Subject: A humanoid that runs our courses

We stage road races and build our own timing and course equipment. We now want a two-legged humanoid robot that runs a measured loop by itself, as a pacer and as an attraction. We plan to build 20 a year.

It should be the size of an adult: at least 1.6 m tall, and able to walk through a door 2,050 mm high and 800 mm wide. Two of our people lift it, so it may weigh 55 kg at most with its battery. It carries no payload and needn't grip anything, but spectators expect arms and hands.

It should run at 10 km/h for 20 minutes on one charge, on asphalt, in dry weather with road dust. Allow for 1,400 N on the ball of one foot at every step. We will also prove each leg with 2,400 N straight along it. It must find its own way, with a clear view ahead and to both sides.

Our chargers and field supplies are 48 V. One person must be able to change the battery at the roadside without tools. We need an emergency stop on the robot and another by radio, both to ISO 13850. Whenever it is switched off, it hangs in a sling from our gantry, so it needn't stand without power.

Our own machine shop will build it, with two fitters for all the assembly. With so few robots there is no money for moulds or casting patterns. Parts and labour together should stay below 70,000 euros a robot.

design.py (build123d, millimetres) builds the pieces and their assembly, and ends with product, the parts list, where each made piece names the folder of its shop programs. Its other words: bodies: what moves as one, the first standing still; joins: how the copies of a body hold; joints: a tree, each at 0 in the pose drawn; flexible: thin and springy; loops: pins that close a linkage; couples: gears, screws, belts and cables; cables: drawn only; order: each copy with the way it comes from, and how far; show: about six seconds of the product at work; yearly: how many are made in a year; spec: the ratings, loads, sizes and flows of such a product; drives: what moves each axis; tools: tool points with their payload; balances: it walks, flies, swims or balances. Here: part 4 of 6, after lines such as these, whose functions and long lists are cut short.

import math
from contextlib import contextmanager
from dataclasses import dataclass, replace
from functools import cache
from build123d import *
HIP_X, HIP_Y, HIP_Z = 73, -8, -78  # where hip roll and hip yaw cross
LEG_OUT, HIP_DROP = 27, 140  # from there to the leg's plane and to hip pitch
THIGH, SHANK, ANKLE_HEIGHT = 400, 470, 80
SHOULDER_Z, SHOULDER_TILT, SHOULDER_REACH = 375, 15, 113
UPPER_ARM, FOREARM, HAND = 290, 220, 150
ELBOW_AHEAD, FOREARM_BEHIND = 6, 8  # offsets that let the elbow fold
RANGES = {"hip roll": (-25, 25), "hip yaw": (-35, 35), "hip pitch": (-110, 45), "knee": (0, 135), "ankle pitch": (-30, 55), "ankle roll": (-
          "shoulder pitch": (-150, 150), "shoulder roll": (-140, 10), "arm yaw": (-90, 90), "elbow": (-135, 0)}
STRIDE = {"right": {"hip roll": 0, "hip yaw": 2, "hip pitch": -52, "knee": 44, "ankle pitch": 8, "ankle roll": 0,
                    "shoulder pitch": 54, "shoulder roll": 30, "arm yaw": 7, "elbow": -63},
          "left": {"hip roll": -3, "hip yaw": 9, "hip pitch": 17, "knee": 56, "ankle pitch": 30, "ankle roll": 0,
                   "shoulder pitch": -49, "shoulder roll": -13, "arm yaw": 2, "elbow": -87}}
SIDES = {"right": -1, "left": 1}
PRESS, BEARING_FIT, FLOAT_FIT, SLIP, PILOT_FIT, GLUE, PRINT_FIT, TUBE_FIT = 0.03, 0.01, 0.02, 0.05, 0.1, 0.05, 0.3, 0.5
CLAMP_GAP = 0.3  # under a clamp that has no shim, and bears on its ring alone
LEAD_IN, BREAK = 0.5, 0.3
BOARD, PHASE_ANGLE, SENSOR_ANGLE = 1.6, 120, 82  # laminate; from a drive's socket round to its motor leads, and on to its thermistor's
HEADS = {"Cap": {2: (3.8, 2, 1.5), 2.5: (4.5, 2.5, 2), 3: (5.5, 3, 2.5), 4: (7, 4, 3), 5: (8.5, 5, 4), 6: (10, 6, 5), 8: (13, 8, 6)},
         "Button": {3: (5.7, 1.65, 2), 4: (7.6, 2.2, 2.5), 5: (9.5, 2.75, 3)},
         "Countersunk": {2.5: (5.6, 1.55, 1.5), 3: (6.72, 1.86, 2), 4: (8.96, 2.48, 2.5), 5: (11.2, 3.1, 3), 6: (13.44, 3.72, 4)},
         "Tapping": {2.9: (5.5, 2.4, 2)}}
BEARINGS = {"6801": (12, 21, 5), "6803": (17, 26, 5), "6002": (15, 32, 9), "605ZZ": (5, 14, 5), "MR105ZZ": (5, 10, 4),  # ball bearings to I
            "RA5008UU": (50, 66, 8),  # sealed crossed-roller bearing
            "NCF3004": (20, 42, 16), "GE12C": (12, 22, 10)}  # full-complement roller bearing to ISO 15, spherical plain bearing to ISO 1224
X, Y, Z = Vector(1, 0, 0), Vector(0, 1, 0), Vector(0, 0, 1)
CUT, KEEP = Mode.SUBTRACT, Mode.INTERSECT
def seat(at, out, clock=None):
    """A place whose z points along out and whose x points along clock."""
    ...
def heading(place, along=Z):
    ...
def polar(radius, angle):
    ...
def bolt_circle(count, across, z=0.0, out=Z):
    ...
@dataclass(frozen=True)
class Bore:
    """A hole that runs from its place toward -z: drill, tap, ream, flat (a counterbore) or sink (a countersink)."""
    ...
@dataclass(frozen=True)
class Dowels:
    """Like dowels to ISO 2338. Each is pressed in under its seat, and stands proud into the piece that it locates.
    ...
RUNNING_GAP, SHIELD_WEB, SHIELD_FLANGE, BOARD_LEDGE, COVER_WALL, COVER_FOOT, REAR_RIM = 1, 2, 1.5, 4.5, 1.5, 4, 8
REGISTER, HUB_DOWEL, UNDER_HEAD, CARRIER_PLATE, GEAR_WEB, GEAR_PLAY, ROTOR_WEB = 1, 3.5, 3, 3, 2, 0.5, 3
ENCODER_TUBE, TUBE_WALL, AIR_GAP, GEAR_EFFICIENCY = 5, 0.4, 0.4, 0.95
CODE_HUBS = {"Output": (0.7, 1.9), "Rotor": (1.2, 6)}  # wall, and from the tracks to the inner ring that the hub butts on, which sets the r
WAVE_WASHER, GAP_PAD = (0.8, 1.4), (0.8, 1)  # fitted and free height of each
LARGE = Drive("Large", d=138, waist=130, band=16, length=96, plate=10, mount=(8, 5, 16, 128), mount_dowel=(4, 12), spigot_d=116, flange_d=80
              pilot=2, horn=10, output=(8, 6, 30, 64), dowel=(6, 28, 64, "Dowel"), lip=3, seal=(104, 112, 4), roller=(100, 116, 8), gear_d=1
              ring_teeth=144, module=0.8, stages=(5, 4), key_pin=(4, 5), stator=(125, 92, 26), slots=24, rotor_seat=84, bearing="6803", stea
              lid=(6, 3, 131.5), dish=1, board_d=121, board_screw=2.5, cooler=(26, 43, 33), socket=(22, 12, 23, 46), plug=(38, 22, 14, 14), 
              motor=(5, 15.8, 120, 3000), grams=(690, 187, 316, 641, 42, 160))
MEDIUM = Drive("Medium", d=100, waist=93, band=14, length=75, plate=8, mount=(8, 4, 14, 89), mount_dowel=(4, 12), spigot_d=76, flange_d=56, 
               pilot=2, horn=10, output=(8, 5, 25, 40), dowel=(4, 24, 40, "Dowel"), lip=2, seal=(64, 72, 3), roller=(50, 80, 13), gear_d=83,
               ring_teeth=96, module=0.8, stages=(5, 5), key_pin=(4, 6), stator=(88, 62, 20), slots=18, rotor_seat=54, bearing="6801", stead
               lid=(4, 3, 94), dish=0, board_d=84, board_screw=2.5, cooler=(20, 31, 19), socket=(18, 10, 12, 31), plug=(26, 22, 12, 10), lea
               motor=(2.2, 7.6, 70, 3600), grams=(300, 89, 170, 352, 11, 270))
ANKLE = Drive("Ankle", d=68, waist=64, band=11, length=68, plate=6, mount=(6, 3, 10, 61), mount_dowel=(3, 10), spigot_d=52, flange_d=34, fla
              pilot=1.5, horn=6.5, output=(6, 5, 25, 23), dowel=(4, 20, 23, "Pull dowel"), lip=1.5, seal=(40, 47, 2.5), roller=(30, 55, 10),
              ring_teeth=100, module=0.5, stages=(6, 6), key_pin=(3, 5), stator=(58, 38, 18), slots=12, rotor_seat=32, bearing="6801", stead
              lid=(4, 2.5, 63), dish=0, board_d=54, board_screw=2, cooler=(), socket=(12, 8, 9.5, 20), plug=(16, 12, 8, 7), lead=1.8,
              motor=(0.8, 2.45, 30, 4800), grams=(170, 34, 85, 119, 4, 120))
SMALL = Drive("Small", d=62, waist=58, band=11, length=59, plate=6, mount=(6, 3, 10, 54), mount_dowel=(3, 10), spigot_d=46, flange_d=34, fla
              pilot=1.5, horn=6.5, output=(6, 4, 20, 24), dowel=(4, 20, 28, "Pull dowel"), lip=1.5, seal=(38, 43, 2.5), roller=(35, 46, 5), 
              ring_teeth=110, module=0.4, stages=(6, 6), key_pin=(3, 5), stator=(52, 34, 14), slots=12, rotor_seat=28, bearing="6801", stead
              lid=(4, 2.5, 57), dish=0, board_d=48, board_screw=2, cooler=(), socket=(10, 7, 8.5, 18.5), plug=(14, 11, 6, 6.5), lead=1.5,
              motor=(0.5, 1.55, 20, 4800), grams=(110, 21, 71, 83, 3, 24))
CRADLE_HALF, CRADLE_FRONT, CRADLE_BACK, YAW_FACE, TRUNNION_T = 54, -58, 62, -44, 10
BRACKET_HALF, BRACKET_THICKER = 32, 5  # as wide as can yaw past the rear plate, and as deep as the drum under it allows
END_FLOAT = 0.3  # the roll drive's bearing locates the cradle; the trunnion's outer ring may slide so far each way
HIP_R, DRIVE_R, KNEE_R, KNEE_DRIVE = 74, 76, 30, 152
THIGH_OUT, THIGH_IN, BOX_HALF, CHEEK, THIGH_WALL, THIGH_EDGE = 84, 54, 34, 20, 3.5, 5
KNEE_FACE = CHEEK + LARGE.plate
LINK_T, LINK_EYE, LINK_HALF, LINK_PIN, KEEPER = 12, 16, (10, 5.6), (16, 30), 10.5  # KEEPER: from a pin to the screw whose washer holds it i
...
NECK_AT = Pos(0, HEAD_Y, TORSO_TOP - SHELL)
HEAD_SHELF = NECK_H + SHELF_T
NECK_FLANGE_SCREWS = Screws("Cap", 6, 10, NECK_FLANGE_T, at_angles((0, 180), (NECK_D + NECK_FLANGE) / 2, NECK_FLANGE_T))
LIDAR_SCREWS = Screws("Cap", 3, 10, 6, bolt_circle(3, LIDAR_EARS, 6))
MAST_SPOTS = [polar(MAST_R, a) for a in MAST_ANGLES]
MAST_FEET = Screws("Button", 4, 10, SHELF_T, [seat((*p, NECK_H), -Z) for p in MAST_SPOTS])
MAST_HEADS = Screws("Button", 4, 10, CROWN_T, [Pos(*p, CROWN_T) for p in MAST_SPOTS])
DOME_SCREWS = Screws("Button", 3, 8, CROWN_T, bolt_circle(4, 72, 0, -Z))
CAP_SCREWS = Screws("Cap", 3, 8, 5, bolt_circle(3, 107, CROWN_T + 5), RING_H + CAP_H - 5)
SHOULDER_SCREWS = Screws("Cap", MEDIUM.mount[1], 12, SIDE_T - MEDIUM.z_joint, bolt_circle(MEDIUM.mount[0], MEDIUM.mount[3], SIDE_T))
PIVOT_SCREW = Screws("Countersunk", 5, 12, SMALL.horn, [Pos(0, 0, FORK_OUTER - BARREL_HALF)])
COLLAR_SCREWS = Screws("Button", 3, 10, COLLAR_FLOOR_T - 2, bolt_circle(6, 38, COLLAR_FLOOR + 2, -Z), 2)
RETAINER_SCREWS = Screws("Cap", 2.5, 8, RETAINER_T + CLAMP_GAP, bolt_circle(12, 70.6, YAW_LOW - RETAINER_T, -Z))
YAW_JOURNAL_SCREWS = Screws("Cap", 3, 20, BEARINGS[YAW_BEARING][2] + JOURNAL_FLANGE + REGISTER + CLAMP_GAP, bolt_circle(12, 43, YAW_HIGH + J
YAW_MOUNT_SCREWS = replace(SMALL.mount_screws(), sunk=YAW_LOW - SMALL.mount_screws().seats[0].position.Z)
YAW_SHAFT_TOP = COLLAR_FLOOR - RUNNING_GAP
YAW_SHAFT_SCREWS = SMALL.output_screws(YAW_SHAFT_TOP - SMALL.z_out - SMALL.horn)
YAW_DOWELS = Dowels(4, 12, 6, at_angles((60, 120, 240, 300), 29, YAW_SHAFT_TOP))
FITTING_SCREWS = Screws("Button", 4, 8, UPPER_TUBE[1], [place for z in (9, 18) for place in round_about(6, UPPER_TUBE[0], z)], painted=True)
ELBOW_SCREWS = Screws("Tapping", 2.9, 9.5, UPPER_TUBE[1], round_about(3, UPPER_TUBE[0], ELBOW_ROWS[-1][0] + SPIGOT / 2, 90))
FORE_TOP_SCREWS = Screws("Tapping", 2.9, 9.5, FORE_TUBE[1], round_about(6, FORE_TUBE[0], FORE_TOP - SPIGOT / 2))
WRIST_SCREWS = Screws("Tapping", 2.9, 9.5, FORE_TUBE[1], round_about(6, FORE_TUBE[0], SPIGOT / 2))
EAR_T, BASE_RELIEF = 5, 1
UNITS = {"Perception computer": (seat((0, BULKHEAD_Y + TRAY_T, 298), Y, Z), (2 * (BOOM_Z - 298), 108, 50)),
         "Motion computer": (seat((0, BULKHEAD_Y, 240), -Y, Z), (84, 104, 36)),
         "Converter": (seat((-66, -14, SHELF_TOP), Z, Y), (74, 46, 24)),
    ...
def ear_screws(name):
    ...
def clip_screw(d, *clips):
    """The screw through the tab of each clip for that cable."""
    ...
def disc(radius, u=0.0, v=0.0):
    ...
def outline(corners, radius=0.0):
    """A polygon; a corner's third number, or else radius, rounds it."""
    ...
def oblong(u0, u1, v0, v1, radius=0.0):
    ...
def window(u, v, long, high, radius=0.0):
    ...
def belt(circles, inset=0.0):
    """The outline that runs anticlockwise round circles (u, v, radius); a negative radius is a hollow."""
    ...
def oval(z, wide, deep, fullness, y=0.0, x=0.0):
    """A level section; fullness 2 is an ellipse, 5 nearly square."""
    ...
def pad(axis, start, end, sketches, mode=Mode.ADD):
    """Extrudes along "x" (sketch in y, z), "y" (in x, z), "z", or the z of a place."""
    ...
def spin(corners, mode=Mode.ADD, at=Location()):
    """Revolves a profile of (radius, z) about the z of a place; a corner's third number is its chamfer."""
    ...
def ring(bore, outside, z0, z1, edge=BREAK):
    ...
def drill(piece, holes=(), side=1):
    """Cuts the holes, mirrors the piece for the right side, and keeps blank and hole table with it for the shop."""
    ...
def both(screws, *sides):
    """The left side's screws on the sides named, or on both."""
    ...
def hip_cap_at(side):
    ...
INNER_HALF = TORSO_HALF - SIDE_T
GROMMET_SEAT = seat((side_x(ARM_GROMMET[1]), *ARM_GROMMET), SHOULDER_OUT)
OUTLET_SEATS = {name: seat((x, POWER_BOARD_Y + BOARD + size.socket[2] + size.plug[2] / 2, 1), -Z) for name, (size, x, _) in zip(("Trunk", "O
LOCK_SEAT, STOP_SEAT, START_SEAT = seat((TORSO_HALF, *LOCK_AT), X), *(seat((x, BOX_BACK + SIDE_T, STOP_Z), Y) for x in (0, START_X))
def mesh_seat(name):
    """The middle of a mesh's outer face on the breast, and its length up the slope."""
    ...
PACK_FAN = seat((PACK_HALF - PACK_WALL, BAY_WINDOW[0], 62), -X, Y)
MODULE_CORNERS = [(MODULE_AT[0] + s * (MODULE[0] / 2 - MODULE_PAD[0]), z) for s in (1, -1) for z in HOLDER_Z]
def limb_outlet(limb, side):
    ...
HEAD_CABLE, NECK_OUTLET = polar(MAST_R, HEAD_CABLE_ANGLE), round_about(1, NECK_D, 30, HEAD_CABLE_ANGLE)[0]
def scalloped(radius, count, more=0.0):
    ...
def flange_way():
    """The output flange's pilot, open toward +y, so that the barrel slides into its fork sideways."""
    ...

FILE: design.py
def make_fork_hub():
    mouth, top = SMALL.z_out - SMALL.pilot, SMALL.z_out + SMALL.horn
    with BuildPart() as hub:
        pad("z", mouth, top - HUB_HEAD, scalloped(FORK_HUB_R, 6))
        pad("z", top - HUB_HEAD, top, disc(FORK_HUB_R))
        pad("z", mouth, SMALL.z_out, flange_way(), CUT)
        return drill(hub, SMALL.output_screws().clear(SMALL.horn) + SMALL.output_dowels().sliding(SMALL.horn))


def make_shoulder_ring():
    """A trim: the drive's screws pass through it, and bear on the side frame."""
    with BuildPart() as collar:
        spin([(38, 0, LEAD_IN), (SHOULDER_RING[0] / 2, 0, LEAD_IN), (SHOULDER_RING[0] / 2, SHOULDER_RING[1], 3), (38, SHOULDER_RING[1], LEAD_IN)])
        heads = bolt_circle(MEDIUM.mount[0], MEDIUM.mount[3], SHOULDER_RING[1])
        return drill(collar, [Bore(p, "drill", HEADS["Cap"][SHOULDER_SCREWS.m][0] + 2 * PRINT_FIT, SHOULDER_RING[1], True) for p in heads])


def hub_seat(case, pivot):
    """A drive's frame, turned so that its y points out of the fork's mouth."""
    return seat(case.position, heading(case), heading(pivot, X).cross(heading(case)))


def fork_cheeks(case, pivot):
    """The seats of hub and pivot; both are open toward the fork's mouth."""
    hub, top, (long, wide) = hub_seat(case, pivot), SMALL.z_out + SMALL.horn, ((v + PRINT_FIT) / 2 for v in PIVOT_KEY)
    pad(hub, SMALL.plate, top, scalloped(FORK_HUB_R, 6, BOND_LINE), CUT)
    pad(hub, top - HUB_HEAD, top + 1, disc(FORK_HUB_R + BOND_LINE), CUT)
    pad(hub, SMALL.plate, SMALL.z_out + BOND_LINE, flange_way(), CUT)
    pad(pivot, 0, RUNNING_GAP + SMALL.pilot, oblong(-long, 60, -wide, wide, 3), CUT)
    return PIVOT_SCREW.at(pivot).clear()


def make_fork_pivot():
    with BuildPart() as pivot:
        pad("z", -PIVOT_T, 0, disc(SMALL.d / 2))
        pad("z", 0, RUNNING_GAP + SMALL.pilot, window(0, 0, *PIVOT_KEY, 5))
        return drill(pivot, PIVOT_SCREW.tapped(PIVOT_T + RUNNING_GAP + SMALL.pilot))


def barrel_bore(case):
    spin([(0, 0), ((SMALL.d + PRINT_FIT) / 2, 0), ((SMALL.d + PRINT_FIT) / 2, SMALL.plate + LEAD_IN - 2 * BARREL_HALF), (SMALL.d / 2 + 1.15, SMALL.plate - LEAD_IN - 2 * BARREL_HALF),
          (0, SMALL.plate - LEAD_IN - 2 * BARREL_HALF)], CUT, case)
    pad(case, 0, SMALL.plate, scalloped(HUB_R, 6, BOND_LINE), CUT)


def shoulder_ball(half, more=0.0, mode=Mode.ADD):
    """The crowned barrel about the roll axis, out to half on each side."""
    rim = SHOULDER_FACE_R + 1 + more
    with BuildSketch() as sketch:
        with BuildLine():
            ThreePointArc((rim, -FORK_OUTER), (SHOULDER_R + more, 0), (rim, FORK_OUTER))
            Polyline((rim, FORK_OUTER), (0, FORK_OUTER), (0, -FORK_OUTER), (rim, -FORK_OUTER))
        make_face()
        Rectangle(4 * SHOULDER_R, 2 * half, mode=KEEP)
        fillet(sketch.vertices().group_by(Axis.X)[-1], 1.5 + more)
    revolve(sketch.sketch, Axis.Y, mode=mode)


def make_shoulder_fork(side):
    lowest = Rot(0, SHOULDER_TILT + RANGES["shoulder roll"][1] + 2, 0)
    with BuildPart() as fork:
        loft([Plane.YZ * oval(*row) for row in SHOULDER_ROWS])
        shoulder_ball(FORK_OUTER + 1)
        pad(SWING_HORN, MEDIUM.z_out - MEDIUM.pilot, SHOULDER_REACH + SIDE_T + SHOULDER_ROWS[0][0], disc(37))
        shoulder_ball(FORK_INNER, 0.8, CUT)  # the crotch follows the barrel's crown, and blends into the cheeks
        pad(SWING_HORN, MEDIUM.z_out + MEDIUM.horn, 90, disc(28), CUT)
        loft([lowest * oval(z, wide + 3, min(deep + 3, 76), n) for z, wide, deep, n in YOKE_ROWS], mode=CUT)  # the armpit clears the yoke
        pad(SWING_HORN, 0, MEDIUM.z_out + MEDIUM.horn, scalloped(HUB_R, 8, BOND_LINE), CUT)
        zero = Bore(seat((SHOULDER_FACE_R + 3, -(FORK_INNER + FORK_OUTER) / 2, 0), X), "flat", 3, 6)  # for the gauge that sets the joint's zero
        return drill(fork, [*fork_cheeks(LIFT_CASE, LIFT_PIVOT), zero], side)


def make_shoulder_yoke():
    (inner, outer, long), hub, deck = COLLAR_SPIGOT, COLLAR_HUB_R + BOND_LINE, ARM_YAW_FACE + COLLAR_DECK
    groove = [(inner - BOND_LINE, deck), (inner - BOND_LINE, deck + long + LEAD_IN), (outer + BOND_LINE, deck + long + LEAD_IN), (outer + BOND_LINE, deck)]
    with BuildPart() as yoke:
        shoulder_ball(BARREL_HALF)
        loft([oval(*row) for row in YOKE_ROWS])
        spin([(0, -36), (14.5, -36), (14.5, deck), *groove, (hub, deck), (hub, COLLAR_TOP), (0, COLLAR_TOP)], CUT)
        pad("x", -6, 6, outline([(-34, -20), (-34, -34), (-26, -42), (-10, -48), (-10, -36), (-26, -31), (-26, -20)]), CUT)  # cable way to the yaw drive
        barrel_bore(LIFT_CASE)
        pad("y", -BARREL_HALF, -27, [belt([(s * 11, -20, 3.5), (s * 19, -57, 3.5)]) for s in (1, -1)], CUT)  # the arm's cable lies sunk until it is past the fork's lip
        return drill(yoke, COLLAR_SCREWS.at(TWIST_CASE).inserts())


def make_arm_collar():
    """In its drive's frame, like the next four. It holds the yaw bearing's outer ring."""
    (inner, outer, long), r, race, shoulder = COLLAR_SPIGOT, COLLAR_D / 2, (BEARINGS[YAW_BEARING][1] + FLOAT_FIT) / 2, YAW_SHOULDERS[1] / 2
    mouth, top, step, eye, well = YAW_LOW + CLAMP_GAP, COLLAR_TOP - ARM_YAW_FACE, YAW_HIGH + JOURNAL_FLANGE + 0.5, GROMMETS["Collar"][1] / 2, BEARINGS[YAW_BEARING][0] / 2
    with BuildPart() as collar:
        spin([(eye, COLLAR_FLOOR), (well, COLLAR_FLOOR), (well, step), (shoulder, step), (shoulder, YAW_HIGH), (race, YAW_HIGH), (race, mouth, BREAK), (r, mouth, BREAK),
              (r, top, LEAD_IN), (COLLAR_HUB_R, top), (COLLAR_HUB_R, COLLAR_DECK, LEAD_IN), (outer, COLLAR_DECK), (outer, COLLAR_DECK + long, LEAD_IN),
              (inner, COLLAR_DECK + long, LEAD_IN), (inner, COLLAR_DECK), (eye, COLLAR_DECK, LEAD_IN)])
        return drill(collar, COLLAR_SCREWS.clear(COLLAR_FLOOR_T) + RETAINER_SCREWS.tapped() + YAW_DOWELS.at(Pos(0, 0, RUNNING_GAP)).sliding(COLLAR_FLOOR_T))


def make_collar_retainer():
    with BuildPart() as retainer:
        ring(YAW_SHOULDERS[1], COLLAR_D, YAW_LOW - RETAINER_T, YAW_LOW)
        return drill(retainer, RETAINER_SCREWS.clear(RETAINER_T))


def make_yaw_journal():
    """It is centred in the fitting, and clamps the yaw bearing's inner ring on it."""
    bore, r, flange = YAW_SHAFT[0] / 2 + 0.5, (BEARINGS[YAW_BEARING][0] + BEARING_FIT) / 2, YAW_SHOULDERS[0] / 2
    foot, top = YAW_LOW - REGISTER, YAW_HIGH + JOURNAL_FLANGE
    with BuildPart() as journal:
        spin([(bore, foot, BREAK), (r, foot, BREAK), (r, YAW_HIGH), (flange, YAW_HIGH), (flange, top, BREAK), (bore, top, BREAK)])
        return drill(journal, YAW_JOURNAL_SCREWS.clear(top - foot))


def make_yaw_shaft():
    """Its four dowels slide in the collar's floor, and pass on torque alone."""
    (r, bore), mouth, pilot = (d / 2 for d in YAW_SHAFT), SMALL.z_out - SMALL.pilot, (SMALL.flange_d + SLIP) / 2
    with BuildPart() as shaft:
        spin([(bore, SMALL.z_out), (pilot, SMALL.z_out), (pilot, mouth, BREAK), (r, mouth), (r, YAW_SHAFT_TOP, BREAK), (bore, YAW_SHAFT_TOP, BREAK)])
        return drill(shaft, YAW_SHAFT_SCREWS.clear(YAW_SHAFT_TOP - SMALL.z_out) + SMALL.output_dowels().sliding() + YAW_DOWELS.pressed())


def make_arm_fitting():
    """The yaw drive hangs under it, and the tube laps it up to the flange."""
    r, spigot, pilot = UPPER_TUBE[0] / 2, (UPPER_TUBE[0] - FITTING_FIT) / 2 - UPPER_TUBE[1], (SMALL.spigot_d + PILOT_FIT) / 2
    bore, register, shoulder = YAW_SHAFT[0] / 2 + 0.5, (BEARINGS[YAW_BEARING][0] + SLIP) / 2, YAW_SHOULDERS[0] / 2
    top, floor, hollow = FITTING_LAP + FITTING_FLANGE, YAW_LOW - REGISTER - CLAMP_GAP, 14
    with BuildPart() as fitting:
        spin([(pilot, 0, BREAK), (spigot, 0, LEAD_IN), (spigot, FITTING_LAP), (r, FITTING_LAP), (r, top, BREAK), (shoulder, top), (shoulder, YAW_LOW), (register, YAW_LOW),
              (register, floor), (bore, floor), (bore, hollow), (pilot, hollow)])
        radial = [h if h.place.position.Z > hollow else replace(h, depth=round(spigot - pilot + 0.3, 1), through=True) for h in FITTING_SCREWS.tapped()]
        return drill(fitting, YAW_MOUNT_SCREWS.clear(YAW_LOW) + SMALL.mount_dowels().sliding() + YAW_JOURNAL_SCREWS.tapped() + radial)


UPPER_TUBE_Z = (ELBOW_ROWS[-1][0] - UPPER_ARM, ARM_YAW_FACE + FITTING_LAP)


def make_upper_arm_tube():
    d, wall = UPPER_TUBE
    with BuildPart() as tube:
        pad("z", *UPPER_TUBE_Z, disc(d / 2) - disc(d / 2 - wall))
        return drill(tube, FITTING_SCREWS.at(TWIST_CASE).clear() + ELBOW_SCREWS.at(Pos(0, 0, -UPPER_ARM)).clear())


PAD_T, PAD_HIGH, PAD_ANGLE = 1, 16, 100


def make_elbow_pad():
    """The forearm meets it just past the end of the elbow's range."""
    with BuildPart() as bumper:
        with BuildSketch(Plane.XZ.rotated((0, 0, -90 - PAD_ANGLE / 2))):
            add(oblong(UPPER_TUBE[0] / 2, UPPER_TUBE[0] / 2 + PAD_T, 0, PAD_HIGH))
        revolve(axis=Axis.Z, revolution_arc=PAD_ANGLE)
    return bumper.part


def tube_spigot(tube, y, z, toward, long=BONDED_SPIGOT):
    """It is thick where the screws go in, and thin beyond them."""
    r, at = (tube[0] - TUBE_FIT) / 2 - tube[1], seat((0, y, z), Z * toward)
    spin([(0, 0), (r, 0), (r, long, 1), *[(r - 3, long), (r - 3, SPIGOT)] * (long > SPIGOT), (0, SPIGOT)], at=at)


def make_elbow_housing(side):
    top = ELBOW_ROWS[-1][0]
    with BuildPart() as housing:
        pad("x", -BARREL_HALF, BARREL_HALF, disc(ELBOW_R))
        loft([oval(*row) for row in ELBOW_ROWS])
        tube_spigot(UPPER_TUBE, ELBOW_AHEAD, top, 1)
        spin([(0, 36), (18, 36), (21, top), (21, top + SPIGOT), (0, top + SPIGOT)], CUT, Pos(0, ELBOW_AHEAD + 1, 0))
        pad("y", 1, 14, outline([(34, 20), (33, 38), (20, 62), (10, 40), (26, 20)]), CUT)  # cable way
        barrel_bore(ELBOW_CASE)
        return drill(housing, ELBOW_SCREWS.at(Pos(0, ELBOW_AHEAD, 0)).tapped(SPIGOT), side)


def make_elbow_fork(side):
    folded = seat((0, 0, 0), X, Y) * Rot(0, 0, 2 - RANGES["elbow"][0])
    with BuildPart() as fork:
        pad("x", -FORK_OUTER, FORK_OUTER, belt(ELBOW_FORK))
        fillet([e for f in fork.faces().filter_by(Axis.X) for e in f.edges()], 6.5)
        pad("z", FORE_TOP, -38, disc(FORE_TUBE[0] / 2 + 0.5, 0, FOREARM_BEHIND))
        tube_spigot(FORE_TUBE, FOREARM_BEHIND, FORE_TOP, -1)
        pad("x", -FORK_INNER, FORK_INNER, disc(ELBOW_R + 0.8) + oblong(-60, 60, -22, 60), CUT)
        pad(folded, -FORK_INNER, FORK_INNER, outline([(30, 0), (-20, 0), (-20, 34), (-27, 50), (-27, 70), (30, 70)]), CUT)  # the crook clears the upper arm
        pad("z", FORE_TOP - SPIGOT, -42, disc(14, 0, FOREARM_BEHIND + 1), CUT)
        pad("y", ELBOW_R - 4, ELBOW_R + 1, [window(0, z, 8, 2.5, 1) for z in (-29, -43)], CUT)
        return drill(fork, fork_cheeks(ELBOW_CASE, ELBOW_PIVOT) + FORE_TOP_SCREWS.at(Pos(0, FOREARM_BEHIND, 0)).tapped(SPIGOT), side)


def make_forearm_tube():
    d, wall = FORE_TUBE
    with BuildPart() as tube:
        pad("z", -FOREARM, FORE_TOP, disc(d / 2) - disc(d / 2 - wall))
        return drill(tube, FORE_TOP_SCREWS.clear() + WRIST_SCREWS.at(Pos(0, 0, -FOREARM)).clear())


def digit(joints):
    """A finger through knuckles (x, y, z, radius)."""
    for a, b in zip(joints, joints[1:]):
        start, run = Vector(*a[:3]), Vector(*b[:3]) - Vector(*a[:3])
        spin([(0, 0), (a[3] - 0.4, 0), (b[3] - 0.4, run.length), (0, run.length)], at=seat(start, run))
        add(Solid.make_sphere(b[3], Plane(start + run, z_dir=run)))


def make_hand(side):
    with BuildPart() as hand:
        loft([oval(*row, KNUCKLE[0] * (row[0] / KNUCKLE[1]) ** 2) for row in PALM_ROWS])
        for y, r, bones in FINGERS:
            joints = [(KNUCKLE[0] - 6, 0.9 * y, KNUCKLE[1] + 18, r), (KNUCKLE[0] + 1, y, KNUCKLE[1] - 4, r)]
            for k, (bone, curl) in enumerate(zip(bones, FINGER_CURL)):
                down, inward = polar(bone, curl)
                joints.append((joints[-1][0] - inward, y, joints[-1][2] - down, r - 0.6 * (k + 1)))
            digit(joints)
        digit(THUMB)
        spin([(0, 0), (CUFF[0] / 2, 0, 1.5), (CUFF[0] / 2, -CUFF[1], 1), (0, -CUFF[1])])
        tube_spigot(FORE_TUBE, 0, 0, 1, SPIGOT)
        spin([(0, SPIGOT), (15, SPIGOT), (15, -20), (10, -50), (0, -50)], CUT)
        return drill(hand, WRIST_SCREWS.at(Rot(0, 0, -HAND_TURN)).tapped(SPIGOT), side)


# Layout: where each copy sits, what it moves with, and how it comes in
PLACES, BODIES, FRAMES, SCREW_KINDS = {}, {"torso": []}, {}, {}
JOINS, JOINTS, LOOPS, COUPLES, DRIVEN, CABLES, TOOLS = [], [], [], [], [], [], []
BENCHES = [[]]


def copy_of(piece, body, place):
    PLACES.setdefault(piece, []).append(place)
    BODIES.setdefault(body, []).append(name := f"{piece}-{len(PLACES[piece])}")
    return name


def step(copies, way=None, travel=40):
    """The copies come from one way, or by a list of moves."""
    how = {} if way is None else {"path": [list(move) for move in way]} if isinstance(way, list) else {"from": list(way), "travel": travel}
    BENCHES[-1].append({"put": copies, **how})


def put(piece, body, place, way=None, travel=40, **joined):
    step([name := copy_of(piece, body, place)], way, travel)
    JOINS.extend([name, other, how] for how, other in joined.items())
    return name


def fasten(screws, body, frame):
    SCREW_KINDS[screws.name] = screws
    batches = {}
    for place in screws.at(frame).seats:
        batches.setdefault(tuple(round(v, 6) + 0.0 for v in heading(place)), []).append(copy_of(screws.name, body, place))
    for way, copies in batches.items():
        step(copies, way, screws.length + screws.sunk + 1)


def pin(dowels, body, frame, into):
    seats = dowels.at(frame).seats
    step(pins := [copy_of(dowels.name, body, s * Pos(0, 0, dowels.proud - dowels.length)) for s in seats], heading(seats[0]), dowels.length + 8)
    JOINS.extend([name, into, "press"] for name in pins)


def melt_in(screws, body, frame, into):
    for hole in screws.at(frame).inserts():
        put("Heat-set insert", body, hole.place, heading(hole.place), press=into)


def clip_on(d, body, place, side=1):
    """On the right side a clip lies the other way round, so that its tab keeps its side of the cable."""
    place = place * Rot(0, 0, 90 - 90 * side)
    clip = put("Trunk clip" if d == LEG_CABLE else "Cable clip", body, place, heading(place), 20)
    fasten(clip_screw(d, place), body, Location())
    return clip


@contextmanager
def aside(name):
    BENCHES.append([])
    yield
    steps = BENCHES.pop()
    BENCHES[0].append({"group": name, "steps": steps})


def bring(name, way=None, travel=110):
    step(["@" + name], way, travel)


def hinge(name, on, moves, place, axis, angle=0.0, limits=None):
    """Adds a hinge at a place in the first body's frame, and gives the frame of the second."""
    at = FRAMES[on] * place
    JOINTS.append({"name": name, "type": "hinge", "on": on, "moves": moves, "at": list(at.position), "axis": list(heading(at, axis))})
    if limits:
        JOINTS[-1]["range"] = [v - angle for v in limits]
    FRAMES[moves] = at * Rot(*(axis * angle))
    return FRAMES[moves]


def axis_of(side, name, on, moves, place, axis):
    limits = RANGES[name] if axis == X else sorted(SIDES[side] * v for v in RANGES[name])
    return hinge(f"{side} {name}", on, moves, place, axis, STRIDE[side][name], limits)


def bearing(name, place, inner_body, outer_body, housing=None, travel=30):
    """A bearing that goes in until its near face lies at place; its outer ring is pressed into the housing, or without one floats. Gives its inner ring."""
    at = place * Pos(0, 0, -BEARINGS[name][2])
    rings = [copy_of(f"Bearing {name} inner ring", inner_body, at), copy_of(f"Bearing {name} outer ring", outer_body, at)]
    step(rings, heading(place), travel)
    JOINS.extend([[rings[1], housing, "press"]] * bool(housing))
    return rings[0]


def build_drive(joint, size, fixed, case, turned, horn, clips=()):
    """Builds a drive aside, from the output bearing to the plug."""
    part = lambda name: f"{size.name} {name}"
    rotor, front, back = f"{joint} rotor", heading(case), -heading(case)
    main = next(j for j in JOINTS if j["name"] == joint)
    hinge(rotor, fixed, rotor, FRAMES[fixed].inverse() * case, Z)
    with aside(f"{joint} drive"):
        housing = put(part("housing"), fixed, case)
        rollers = [copy_of(part("roller outer"), fixed, case), copy_of(part("roller inner"), turned, horn)]
        step(rollers, front, 30)
        JOINS.append([rollers[0], housing, "press"])
        put(part("outer shim"), fixed, case * Pos(0, 0, -size.lip), front, 30)
        clamp = put(part("bearing ring"), fixed, case, front, 30)
        fasten(size.ring_screws(), fixed, case)
        pin(size.mount_dowels(), fixed, case, housing)
        carrier = put(part("planet carrier"), turned, horn, back, size.length, press=rollers[1])
        put(part("inner shim"), turned, horn * Pos(0, 0, -size.lip), front, 30)
        flange = put(part("output flange"), turned, horn, front, 30)
        fasten(size.flange_screws(), turned, horn)
        put(part("lip seal"), fixed, case, front, 30, press=clamp)
        sun = put(part("sun gear"), rotor, case, back, size.length)
        ring_gear = put(part("ring gear"), fixed, case, back, size.length, glue=housing)
        for key in size.key_pins():
            pin(Dowels(*size.key_pin, 0, [key]), fixed, case, housing)
        stator = put(part("stator"), fixed, case, back, size.length, glue=housing)
        races = [bearing(size.bearing, case * seat((0, 0, size.z_motor + 1 - BEARINGS[size.bearing][2]), -Z), rotor, fixed, ring_gear, 50)]
        with aside(rotor):
            shaft = put(part("rotor shaft"), rotor, case, glue=sun)
            magnets = put(part("magnet ring"), rotor, case, back, glue=shaft)
            bearing(size.steady, case * seat((0, 0, size.z_code + CODE_HUBS["Output"][1]), -Z), turned, rotor, shaft)
        bring(rotor, back, 50)
        races.append(bearing(size.bearing, case * seat((0, 0, size.z_shield + WAVE_WASHER[0]), -Z), rotor, fixed))
        JOINS.extend([race, shaft, "press"] for race in races)
        put(f"Wave washer {size.bearing}", fixed, case * Pos(0, 0, size.z_shield), back)
        shield = put(part("end shield"), fixed, case, back)
        put(f"Rotor encoder ring {BEARINGS[size.bearing][0]}", rotor, case * Pos(0, 0, size.z_code), back, glue=shaft)
        tube = put(part("encoder tube"), turned, horn, back, size.length, glue=carrier)
        put("Output encoder ring", turned, horn * Pos(0, 0, size.z_code), back, glue=tube)
        if size.cooler:
            put(part("gap pad"), fixed, case * size.board_at, back, glue=shield)
        board = put(part("driver board"), fixed, case * size.board_at, back)
        fasten(size.board_screws(), fixed, case)
        socket = put(part("socket"), fixed, case * size.socket_at, back, solder=board)
        cover = put("Hip drive cover" if clips else part("drive cover"), fixed, case, back)
        fasten(size.lid_screws(), fixed, case)
        plug_in(joint, size, fixed, case * size.socket_at, socket)
        melt_in(clip_screw(LEG_CABLE, *clips), fixed, case, cover)
        for place in clips:
            clip_on(LEG_CABLE, fixed, case * place)
    for d, spot in [*((size.lead, p) for p in size.phase_spots()), (1.2, size.sensor_spot())]:  # phase and thermistor leads, in glass-silicone sleeving
        cable(d, *((fixed, case, (*spot, z), -Z) for z in (size.z_shield + 1, size.z_board)))
    sense = round(front.dot(Vector(*main["axis"]))) * (1 if main["on"] == fixed else -1)
    COUPLES.append({"follows": rotor, "drive": joint, "ratio": sense * size.ratio, "between": [sun, carrier], "unit": True})
    MOTORS[joint], FLANGES[joint] = (size, [stator, magnets]), flange


def plug_in(name, size, body, socket_at, socket):
    place = socket_at * Pos(0, 0, size.socket[2])
    put(f"{size.name} plug", body, place, heading(place), 20, press=socket)
    PLUGS[name] = body, place, size


MOTORS, PLUGS, FLANGES = {}, {}, {}


def mount_drive(joint, body, case):
    bring(f"{joint} drive", -heading(case))
    fasten(MOTORS[joint][0].mount_screws(), body, case)


def fasten_output(joint, body, horn, thicker=0.0, screws=None):
    size = MOTORS[joint][0]
    pin(size.output_dowels(), body, horn, FLANGES[joint])
    fasten(screws or size.output_screws(thicker), body, horn)


def rate(joint, motor=None, motors=1, lever=1.0, **more):
    size, parts = MOTORS[motor or joint]
    rated, peak = (int(motors * torque * size.ratio * GEAR_EFFICIENCY * lever) for torque in size.motor[:2])
    DRIVEN.append({"joint": joint, "by": parts, "rated": rated, "peak": peak, "speed": round(6 * size.motor[3] / size.ratio / lever), "brake": False, **more})


def point_of(point):
    """A cable's point is a body, a frame, a place in that frame and the way the cable runs there."""
    body, frame, at, way = point
    return [body, list((frame * Pos(at)).position), list(heading(frame, Vector(way).normalized()))]


def cable(d, *points):
    CABLES.append({"d": d, "finish": "black rubber", "through": [point_of(p) for p in points]})


def lead(joint, end, leaving, beside=0.0):
    """A cable's end in the one (1) or the other (-1) end of a drive's plug."""
    body, plug, size = PLUGS[joint]
    return body, plug, (end * size.plug[0] / 2, beside, size.plug[2] / 2), X * (end if leaving else -end)

def build_leg(side):
    s, angle = SIDES[side], STRIDE[side]
    cradle, hip, thigh, crank, link, shank, cross, foot = (f"{side} {n}" for n in ("cradle", "hip", "thigh", "knee crank", "knee link", "shank", "ankle cross", "foot"))
    roll, yaw, pitch = (f"{side} hip {n}" for n in ("roll", "yaw", "pitch"))
    handed = lambda name: f"{side.title()} {name}"
    C = axis_of(side, "hip roll", "torso", cradle, Pos(s * HIP_X, HIP_Y, HIP_Z), Y)
    H = axis_of(side, "hip yaw", cradle, hip, Pos(), Z)
    T = axis_of(side, "hip pitch", hip, thigh, Pos(s * LEG_OUT, 0, -HIP_DROP), X)
    S = axis_of(side, "knee", thigh, shank, Pos(0, 0, -THIGH), X)
    A = axis_of(side, "ankle pitch", shank, cross, Pos(0, 0, -SHANK), X)
    F = axis_of(side, "ankle roll", cross, foot, Pos(), Y)
    K = hinge(crank, thigh, crank, Pos(0, 0, -KNEE_DRIVE), X, angle["knee"])
    L = hinge(link, crank, link, Pos(LEVER), X, -angle["knee"])
    LOOPS.append({"between": [link, shank], "at": list((S * Pos(LEVER)).position), "axis": list(heading(S, X))})
    outward, crank_at = heading(T, X * s), K * seat((s * KNEE_FACE, 0, 0), X * -s, LEVER * s)
    roll_case, yaw_case, pitch_case, knee_case = TORSO * flip(ROLL_CASE, s), C * YAW_CASE, H * flip(PITCH_CASE, s), T * flip(KNEE_CASE, s)
    roll_horn, yaw_horn, pitch_horn, knee_horn = C * ROLL_HORN, H * flip(YAW_HORN, s), T * flip(PITCH_HORN, s), crank_at * Rot(0, 0, 90 * s)
    build_drive(roll, LARGE, "torso", roll_case, cradle, roll_horn)
    build_drive(yaw, MEDIUM, cradle, yaw_case, hip, yaw_horn)
    build_drive(pitch, LARGE, hip, pitch_case, thigh, pitch_horn, COVER_CLIPS.values())
    build_drive(crank, LARGE, thigh, knee_case, crank, knee_horn)
    for joint in (roll, yaw, pitch):
        rate(joint)
    rate(f"{side} knee", crank)

    ankles = {}
    for name, (out, down) in ANKLE_DRIVES.items():
        lever, rod = f"{side} {name} ankle crank", f"{side} {name} ankle rod"
        arm = hinge(lever, shank, lever, Pos(0, CALF, -down), X, angle["ankle pitch"])
        case, horn = S * flip(ANKLE_CASES[name], s), arm * seat((s * out * ANKLE_FACE, 0, 0), X * s * out, Y)
        balls = [frame * seat((s * out * x, ANKLE_CRANK, 0), X * s * out) for frame, x in ((arm, BALL_TOP), (F, BALL_HEEL))]
        up = (balls[0].position - balls[1].position).normalized()
        eyes = [seat(ball.position, up * way, outward - up * up.dot(outward)) for ball, way in zip(balls, (1, -1))]
        JOINTS.append({"name": rod, "type": "ball", "on": lever, "moves": rod, "at": list(balls[0].position), "axis": list(up)})
        LOOPS.append({"between": [rod, foot], "type": "ball", "at": list(balls[1].position), "axis": list(up)})
        build_drive(lever, ANKLE, shank, case, lever, horn)
        with aside(rod):
            tube = put(f"{name.title()} ankle rod", rod, eyes[1] * Rot(180, 0, 0) * Pos(0, 0, EYE_REACH + JAM_NUT[1]))
            for eye, ball, body in zip(eyes, balls, (lever, foot)):
                put("Jam nut", rod, eye * Pos(0, 0, -EYE_REACH - JAM_NUT[1]), heading(eye))
                step([copy_of("Rod end", rod, eye), copy_of("Rod ball", body, ball)], heading(eye))
        ankles[name] = (lever, rod, case, horn, balls)
    # Both ankle motors work both axes and share their torque between them; each axis names one of the two
    rate(f"{side} ankle pitch", ankles["outer"][0], 2, **{"with": f"{side} ankle roll"})
    rate(f"{side} ankle roll", ankles["inner"][0], 2, BALL_HEEL / ANKLE_CRANK, **{"with": f"{side} ankle pitch"})

    with aside(foot):
        plate = put("Foot plate", foot, F)
        step([midsole := copy_of("Midsole", foot, F), copy_of("Outsole", foot, F)], -heading(F), 60)
        JOINS.append([midsole, plate, "glue"])
        bracket = put("Foot bracket", foot, F, heading(F), 60)
        fasten(FOOT_SCREWS, foot, F)
    with aside(link):
        bar = put("Knee link", link, L)
        for z in (0, KNEE_DRIVE - THIGH):
            put("Needle bearing", link, L * seat((LINK_T / 2, 0, z), X), outward, press=bar)
            for way in (1, -1):
                put("Link seal", link, L * seat((way * (CLEVIS - GLAND[1] / 2), 0, z), X), heading(L, X * way))
    with aside(shank):
        bone = put(handed("shank"), shank, S)
        for lever, _, case, horn, _ in ankles.values():
            mount_drive(lever, shank, case)
            put("Ankle crank", lever, horn, heading(horn))
            fasten_output(lever, lever, horn)
        clip_on(SHANK_CABLE, shank, S * flip(SHANK_CLIP, s), s)
        spider = put("Ankle cross", cross, A, -heading(S), 60)
        for k, place in enumerate(ANKLE_SEATS):
            if k == 2:
                bring(foot, -heading(F), 70)
            race = bearing("GE12C", A * place, cross, *((shank, bone) if k < 2 else (foot, bracket)))
            JOINS.append([put("Ankle journal", cross, A * place, heading(A * place), press=race), spider, "press"])
            fasten(JOURNAL_SCREW, cross, A * place)
        for lever, rod, _, _, balls in ankles.values():
            bring(rod, heading(balls[0]), 40)
            for ball, body in zip(balls, (lever, foot)):
                fasten(BALL_SCREW, body, ball)
        axle = put("Knee shaft", shank, S * seat((0, 0, 0), X * s), outward, 80, press=bone)
        bring(link, heading(T), 60)
        arm = put(handed("knee crank"), crank, crank_at, heading(K, -LEVER.normalized()), 90)
        put("Stub ring", crank, crank_at * Pos(0, 0, STUB_FOOT), -outward, press=arm)
        for body, place, held in ((crank, crank_at * flip(CRANK_SEAT, s), arm), (shank, S * flip(LEVER_SEAT, s), bone)):
            put("Link pin", body, place * Pos(0, 0, -LINK_PIN[1]), -outward, 50, press=held)
            put("Keeper washer", body, place * Pos(KEEPER, 0, 0), -outward)
            fasten(KEEPER_SCREW, body, place)
    with aside(f"{thigh} box"):
        box = put(handed("thigh box"), thigh, T)
        clip_on(LEG_CABLE, thigh, T * flip(TRUNK_CLIP, s), s)
        put("Crank bearing", thigh, T * flip(STUB_SEAT, s), outward, press=box)
    with aside(thigh):
        frame = put(handed("thigh frame"), thigh, T)
        clip = clip_on(LEG_CABLE, thigh, T * flip(THIGH_CLIP, s), s)
        put("Fuse holder", thigh, T * flip(THIGH_CLIP, s), -heading(T * flip(THIGH_CLIP, s), X), 25, clamp=clip)
        mount_drive(crank, thigh, knee_case)
        bring(shank, -outward)
        fasten_output(crank, crank, knee_horn, screws=CRANK_SCREWS)
        pin(both(BOX_DOWELS, s), thigh, T, frame)
        bring(f"{thigh} box", -outward, 70)
        fasten(both(BOX_SCREWS, s), thigh, T)
        for way, cheek in ((s, frame), (-s, box)):
            end = S * seat((way * KNEE_HALF, 0, 0), X * way)
            put("Knee seal", thigh, end * Pos(0, 0, CHEEK - 2 + KNEE_SEAL[2] - KNEE_HALF), heading(end), press=cheek)
            JOINS.append([bearing("NCF3004", end, shank, thigh, cheek), axle, "press"])
            put("Knee cap seal", shank, end * Pos(0, 0, GLAND[1] / 2), heading(end))
            put("Knee cap", shank, end, heading(end))
            fasten(KNEE_SCREW, shank, end)

    def hang_cradle():
        mount_drive(roll, "torso", roll_case)
        tray = put("Hip cradle", cradle, C, -Y, 60)
        fasten_output(roll, cradle, roll_horn)
        mount_drive(yaw, cradle, yaw_case)
        pin(TRUNNION_DOWELS, cradle, C, tray)
        trunnion = put("Cradle trunnion", cradle, C, -Y)
        fasten(TRUNNION_SCREWS, cradle, C)
        return put("Trunnion pin", cradle, C * seat((0, CRADLE_FRONT, 0), -Y), -Y, press=trunnion)

    def hang_thigh():
        put("Hip bracket", hip, H * Rot(0, 0, 90 - 90 * s), -heading(H))
        fasten_output(yaw, hip, yaw_horn, BRACKET_THICKER)
        bring(f"{pitch} drive", [outward * -15, heading(H, Z * -150)])
        fasten(LARGE.mount_screws(), hip, pitch_case)
        bring(thigh, [outward * 4, heading(T, Z * -160)])
        fasten_output(pitch, thigh, pitch_horn)
        put("Thigh cap", thigh, T * flip(THIGH_CAP_AT, s), outward)
        fasten(THIGH_CAP_SCREWS, thigh, T * flip(THIGH_CAP_AT, s))

    return hang_cradle, hang_thigh


def build_arm(side):
    s = SIDES[side]
    shoulder, yoke, upper, fore = (f"{side} {n}" for n in ("shoulder", "yoke", "upper arm", "forearm"))
    swing, lift, twist, elbow = (f"{side} {n}" for n in ("shoulder pitch", "shoulder roll", "arm yaw", "elbow"))
    handed = lambda name: f"{side.title()} {name}"
    P = axis_of(side, "shoulder pitch", "torso", shoulder, Pos(s * side_x(SHOULDER_Z), 0, SHOULDER_Z) * Rot(0, -s * SHOULDER_TILT, 0) * Pos(s * SHOULDER_REACH, 0, 0), X)
    R = axis_of(side, "shoulder roll", shoulder, yoke, Rot(0, s * SHOULDER_TILT, 0), Y)
    U = axis_of(side, "arm yaw", yoke, upper, Pos(), Z)
    E = axis_of(side, "elbow", upper, fore, ELBOW_AT, X)
    elbow_case, elbow_horn, swing_horn = U * ELBOW_AT * flip(ELBOW_CASE, s), E * flip(ELBOW_CASE, s), P * flip(SWING_HORN, s)
    lift_pivot, elbow_pivot = P * flip(LIFT_PIVOT, s), E * flip(ELBOW_PIVOT, s)
    tube, wrist = E * Pos(0, FOREARM_BEHIND, 0), E * Pos(0, FOREARM_BEHIND, -FOREARM)
    twist_case, twist_horn = U * TWIST_CASE, R * TWIST_CASE
    build_drive(swing, MEDIUM, "torso", TORSO * flip(SWING_CASE, s), shoulder, swing_horn)
    build_drive(lift, SMALL, yoke, R * LIFT_CASE, shoulder, P * LIFT_CASE)
    build_drive(twist, SMALL, upper, twist_case, yoke, twist_horn)
    build_drive(elbow, SMALL, upper, elbow_case, fore, elbow_horn)
    for joint in (swing, lift, twist, elbow):
        rate(joint)
    with aside(fore):
        fork = put(handed("elbow fork"), fore, E)
        put("Fork hub", fore, hub_seat(elbow_horn, elbow_pivot), heading(elbow_horn), glue=fork)
        put("Forearm tube", fore, tube, -heading(E), glue=fork)
        fasten(FORE_TOP_SCREWS, fore, tube)
        TOOLS.append({"on": put(handed("hand"), fore, wrist * Rot(0, 0, s * HAND_TURN), -heading(E)), "at": list((wrist * Pos(0, 0, -HAND)).position), "payload_kg": 0})
        fasten(WRIST_SCREWS, fore, wrist)
    with aside(elbow):
        housing = put(handed("elbow housing"), upper, U * ELBOW_AT)
        put("Barrel plate", upper, elbow_case, heading(elbow_case), glue=housing)
        mount_drive(elbow, upper, elbow_case)
        put("Fork pivot", fore, elbow_pivot, heading(elbow_pivot))
    with aside(f"{twist} bearing"):
        journal = put("Yaw journal", upper, twist_case)
        JOINS.append([bearing(YAW_BEARING, twist_case * seat((0, 0, YAW_LOW), -Z), upper, yoke), journal, "press"])
        put("Collar retainer", yoke, twist_horn, -heading(U))
    with aside(upper):
        put("Arm fitting", upper, twist_case)
        bring(f"{twist} drive", -heading(U))
        fasten(YAW_MOUNT_SCREWS, upper, twist_case)
        sleeve = put("Upper arm tube", upper, U, -heading(U), 110, glue=housing)
        fasten(FITTING_SCREWS, upper, twist_case)
        pin(SMALL.output_dowels(), yoke, twist_horn, FLANGES[twist])
        shaft = put("Yaw shaft", yoke, twist_horn, heading(U))
        fasten(YAW_SHAFT_SCREWS, yoke, twist_horn)
        pin(YAW_DOWELS, yoke, twist_horn, shaft)
        bring(f"{twist} bearing", heading(U), 40)
        fasten(YAW_JOURNAL_SCREWS, upper, twist_case)
        bring(elbow, -heading(U), 40)
        fasten(ELBOW_SCREWS, upper, U * Pos(0, 0, -UPPER_ARM))
        put("Elbow pad", upper, U * Pos(0, 0, UPPER_TUBE_Z[0]), heading(U, -Y), glue=sleeve)
        bring(fore, -heading(E), 80)
        fasten_output(elbow, fore, elbow_horn)
        fasten(PIVOT_SCREW, fore, elbow_pivot)
    with aside(f"{side} collar"):
        collar = put("Arm collar", yoke, twist_horn)
        put("Collar grommet", yoke, twist_horn * Pos(0, 0, COLLAR_DECK), heading(R), snap=collar)
    with aside(yoke):
        barrel = put("Shoulder yoke", yoke, R, glue=collar)
        melt_in(COLLAR_SCREWS, yoke, twist_horn, barrel)
        bring(f"{side} collar", -heading(R), 40)
        fasten(COLLAR_SCREWS, yoke, twist_horn)
        put("Barrel plate", yoke, R * LIFT_CASE, heading(R * LIFT_CASE), glue=barrel)
        mount_drive(lift, yoke, R * LIFT_CASE)
        put("Fork pivot", shoulder, lift_pivot, heading(lift_pivot))
        bring(upper, -heading(R), 40)
        for place in RETAINER_SCREWS.seats:
            fasten(replace(RETAINER_SCREWS, seats=[place]), yoke, twist_horn)
    with aside(shoulder):
        fork = put(handed("shoulder fork"), shoulder, P)
        put("Shoulder hub", shoulder, swing_horn, -heading(swing_horn), glue=fork)
        put("Fork hub", shoulder, hub_seat(P * LIFT_CASE, lift_pivot), heading(P * LIFT_CASE), glue=fork)

    def hang_arm():
        bring(shoulder, heading(swing_horn), 40)
        fasten_output(swing, shoulder, swing_horn)
        bring(yoke, heading(swing_horn), 100)
        fasten_output(lift, shoulder, P * LIFT_CASE)
        fasten(PIVOT_SCREW, shoulder, lift_pivot)

    return hang_arm


def fit_unit(name):
    place = TORSO * UNITS[name][0]
    put(name, "torso", place, heading(place), 30)
    fasten(ear_screws(name), "torso", place)


def fit(piece, way=None, *screws, at=Location(), travel=40, **joined):
    """Puts a piece on the torso and screws it down."""
    name = put(piece, "torso", TORSO * at, way, travel, **joined)
    for batch in screws:
        fasten(batch, "torso", TORSO * at)
    return name


def fit_grommet(name, place, wall):
    fit(f"{name} grommet", heading(place), at=place, travel=12, snap=wall)


def build_torso():
    for side, s in SIDES.items():
        with aside(f"{side} side"):
            frame = fit(f"{side.title()} side frame")
            fit("Clinch nut", X * -s, at=seat((s * INNER_HALF, *LOCK_AT), X * -s), press=frame)
            case = flip(SWING_CASE, s)
            bring(f"{side} shoulder pitch drive", -heading(case), 40)
            fasten(SHOULDER_SCREWS, "torso", TORSO * case)
            fit("Shoulder ring", heading(case), at=flip(SHOULDER_SEAT, s), glue=frame)
            fit_grommet("Wall", flip(GROMMET_SEAT, s), frame)
            if side == "left":
                fit_unit("Brake resistor")
    with aside("tray"):
        fit("Shelf")
        fit("Bulkhead", Z, BULKHEAD_FEET)
        for name in ("Converter", "Contactor", "Inertial unit", "Motion computer", "Perception computer"):
            fit_unit(name)
    with aside("fans"):
        fit("Fan panel")
        for place in FAN_SEATS:
            fit("Fan", Y, FAN_SCREWS, at=place)
    with aside("power board"):
        board = fit("Power board", at=POWER_BOARD_AT)
        fit("Battery socket", -Y, solder=board)
        sockets = {(side, limb): fit(f"{size.name} socket", Y, at=limb_outlet(limb, s), solder=board) for side, s in SIDES.items() for limb, (size, _, _) in LIMB_OUTLETS.items()}
    with aside("power box"):
        box = fit("Power box")
        melt_in(LID_SCREWS, "torso", TORSO, box)
        for s in SIDES.values():
            fit("Pack buffer", -Y, at=seat((s * BUFFER_X, SIDE_HALF, POWER_Z), -Y), glue=box)
        fit("Cable comb", Y, glue=box)
        bring("power board", Y, 70)
        fasten(POWER_BOARD_SCREWS, "torso", TORSO * POWER_BOARD_AT)
    with aside("power box lid"):
        fit("Power box lid")
        fit("Power box guard", Y, GUARD_SCREWS)
        fit("Stop button", Y, at=STOP_SEAT)
        fit("Start button", Y, at=START_SEAT)
    with aside("battery face"):
        face = fit("Battery face")
        fit("Battery handle", -Y, HANDLE_SCREWS)
        fit("Charge display", Y, glue=face)
        fit("Charge socket", Y, glue=face)
        for x, z in MODULE_CORNERS:
            fit("Module pad", Y, at=seat((x, PACK_FRONT, z), Y), glue=face)
    with aside("battery"):
        case = fit("Battery case")
        fit("Battery plug", Y, press=fit("Plug mount", -Y, travel=200, glue=case))
        fit("Plug keeper", Y, PLUG_SCREWS)
        fit("Fan", [X * -3, Y * -200], at=PACK_FAN, glue=case)
        fit("Cell module", -Y, travel=200, glue=case)
        bring("battery face", -Y, 40)
        fasten(FACE_SCREWS, "torso", TORSO)
    lidar, crown = NECK_AT * Pos(0, 0, HEAD_SHELF), NECK_AT * Pos(0, 0, HEAD_SHELF + MAST_H)
    with aside("neck"):
        neck = fit("Neck", at=NECK_AT)
        for spot in MAST_SPOTS:
            fit("Head post", Z, at=lidar * Pos(*spot))
        fasten(MAST_FEET, "torso", TORSO * NECK_AT)
        fit_grommet("Shelf", NECK_AT * seat((*HEAD_CABLE, NECK_H), -Z), neck)
        fit_grommet("Wall", NECK_AT * NECK_OUTLET, neck)
    with aside("crown"):
        plate = fit("Crown plate", at=crown)
        fit_grommet("Crown", crown * seat((*HEAD_CABLE, 0), -Z), plate)
        fit("Dome lidar", Z, DOME_SCREWS, at=crown)
        fit("LED ring", Z, at=crown, travel=60, glue=plate)
    for side, s in SIDES.items():
        fit("Battery rail", Z, RAIL_SCREWS, at=Pos(s * RAIL_X, 0, 0))
        bring(f"{side} side", X * s, 130)
        fasten(both(SIDE_FEET, s), "torso", TORSO)
    bring("tray", Y, 200)
    for side, s in SIDES.items():
        for way in (1, -1):
            fit("Corner post", Y * way, at=Pos(s * POST_X, way * POST_Y, 0))
        fasten(both(SIDE_POSTS, s), "torso", TORSO)
        fit(f"{side.title()} side panel", X * s, *(both(screws, s) for screws in (PANEL_SCREWS, SHELF_SCREWS, PANEL_TOP_SCREW)))
    fit("Top plate", Z, both(TOP_SCREWS), BULKHEAD_HEAD)
    fit_unit("Stop receiver")
    for group, way, screws in (("fans", -Y, FAN_PANEL_SCREWS), ("power box", Y, POWER_BOX_SCREWS)):
        bring(group, way, 60)
        fasten(screws, "torso", TORSO)
    for (side, limb), socket in sockets.items():
        plug_in(f"{side} {limb} outlet", LIMB_OUTLETS[limb][0], "torso", TORSO * limb_outlet(limb, SIDES[side]), socket)
    for name, place in OUTLET_SEATS.items():
        for s in SIDES.values():
            fit(f"{name} grommet", Y, at=flip(place, s), snap=box)
    bring("power box lid", Y, 60)
    fasten(LID_SCREWS, "torso", TORSO)
    fit("Neck flange", Z, NECK_FLANGE_SCREWS, at=NECK_AT)
    bring("neck", Z, 40)
    fasten(NECK_SCREWS, "torso", TORSO * NECK_AT)
    step([copy_of("Lidar base", "torso", TORSO * lidar), copy_of("Lidar top", "torso", TORSO * lidar)], Z, MAST_H + 10)
    fasten(LIDAR_SCREWS, "torso", TORSO * lidar)
    bring("crown", Z, 60)
    fasten(MAST_HEADS, "torso", TORSO * crown)
    fit("Light ring", Z, at=crown, travel=60)
    fit("Head cap", Z, CAP_SCREWS, at=crown, travel=60)
    chest = fit("Chest shell", -Y, CHEST_SCREWS, BREAST_SCREW, both(CHEST_EAR_SCREW), travel=120)
    for name in MESHES:
        fit(f"{name} chest mesh", heading(mesh_seat(name)[0]), at=mesh_seat(name)[0], glue=chest)
    fit("Back shell", Y, BACK_SCREWS, ROOF_SCREWS, travel=120)
    with aside("antennas"):
        fit("Antenna boom")
        for s in SIDES.values():
            fit("Antenna", Z, ANTENNA_SCREWS, at=flip(Pos(*ANTENNA_AT), s))
    bring("antennas", Y, 60)
    fasten(BOOM_SCREWS, "torso", TORSO)
    for side, s in SIDES.items():
        fit(f"{side.title()} corner strip", -Y, both(STRIP_SCREWS, s))
    bring("battery", -Y, 220)
    for s in SIDES.values():
        fit("Battery lock", X * s, at=flip(LOCK_SEAT, s))


LANDING = STRIDE["right"]
TORSO = FRAMES["torso"] = Pos(0, 0, ANKLE_HEIGHT + polar(SHANK, LANDING["hip pitch"] + LANDING["knee"])[0] + polar(THIGH, LANDING["hip pitch"])[0] + HIP_DROP - HIP_Z)
LEGS, ARMS = {side: build_leg(side) for side in SIDES}, [build_arm(side) for side in SIDES]
REAR_PLATE = fit("Pelvis rear plate")
TRUNNIONS = {side: hang_cradle() for side, (hang_cradle, _) in LEGS.items()}
APRON = fit("Pelvis apron", -Y)
for side, s in SIDES.items():
    JOINS.append([bearing("6002", TORSO * hip_cap_at(s) * Pos(0, 0, -END_FLOAT), f"{side} cradle", "torso"), TRUNNIONS[side], "press"])
    fit("Hip bearing cap", -Y, HIP_CAP_SCREWS, at=hip_cap_at(s))
pin(REAR_DOWELS, "torso", TORSO, REAR_PLATE)
pin(APRON_DOWELS, "torso", TORSO, APRON)
fit("Pelvis deck", Z, DECK_REAR, DECK_APRON)
for _, hang_thigh in LEGS.values():
    hang_thigh()
build_torso()
for hang_arm in ARMS:
    hang_arm()


# Harness
def on(body, at, way, side=1):
    """A cable's point in its body's frame, as on the left side."""
    return body, FRAMES[body], (side * at[0], *at[1:]), (side * way[0], *way[1:])


def run(body, *points, side=1):
    return [on(body, at, way, side) for at, way in points]

UP, DOWN, AHEAD, BEHIND, OUT, IN = (0, 0, 1), (0, 0, -1), (0, -1, 0), (0, 1, 0), (1, 0, 0), (-1, 0, 0)
BOARD_FACE, PORT_FACE, LOOM_Z = POWER_BOARD_Y + BOARD, BULKHEAD_Y + TRAY_T + BASE_RELIEF, 156


def rise(outlet, *points):
    """From the power board up through the comb; heavy leads leave their lugs and plugs upward."""
    x, heavy = OUTLETS[outlet], FEEDS[outlet] > 4 and outlet != "motion computer"
    start = ((x, BOARD_FACE + 6, UPPER_OUTLETS), UP) if heavy else ((x, BOARD_FACE, UPPER_OUTLETS), BEHIND)
    cable(FEEDS[outlet], *run("torso", start, *[((x, COMB_Y, UPPER_OUTLETS + 19), UP)] * (not heavy), ((x, COMB_Y, WAIST_SEAM - SHELL - COMB_T), UP), ((x, COMB_Y, WAIST_SEAM + 8), UP), *points))


def loom(x, higher=0):
    return [((0.62 * x, y, LOOM_Z + higher), AHEAD) for y in (88, BULKHEAD_Y)]


def feed(outlet, *points):
    """And on forward through the bulkhead."""
    rise(outlet, *loom(OUTLETS[outlet]), *points)


def slack(start, end, length, hang):
    """The points of a service loop of that length between two fixed ones; hang: the way that its bight leans."""
    a, leaves, b, enters = (Vector(v) for point in (start, end) for v in point_of(point)[1:])
    bight = (leaves - enters + hang).project_to_plane(Plane((0, 0, 0), z_dir=b - a)).normalized()
    bows = (Bezier(a, a + leaves * length / 6, (a + b) / 2 + bight * reach, b - enters * length / 8, b) for reach in range(0, 2 * length, 3))
    bow = next(curve for curve in bows if curve.length >= length)
    return [start, *(((start, end)[t > 0.5][0], Location(), bow @ t, bow % t) for t in (0.2, 0.4, 0.6, 0.8)), end]
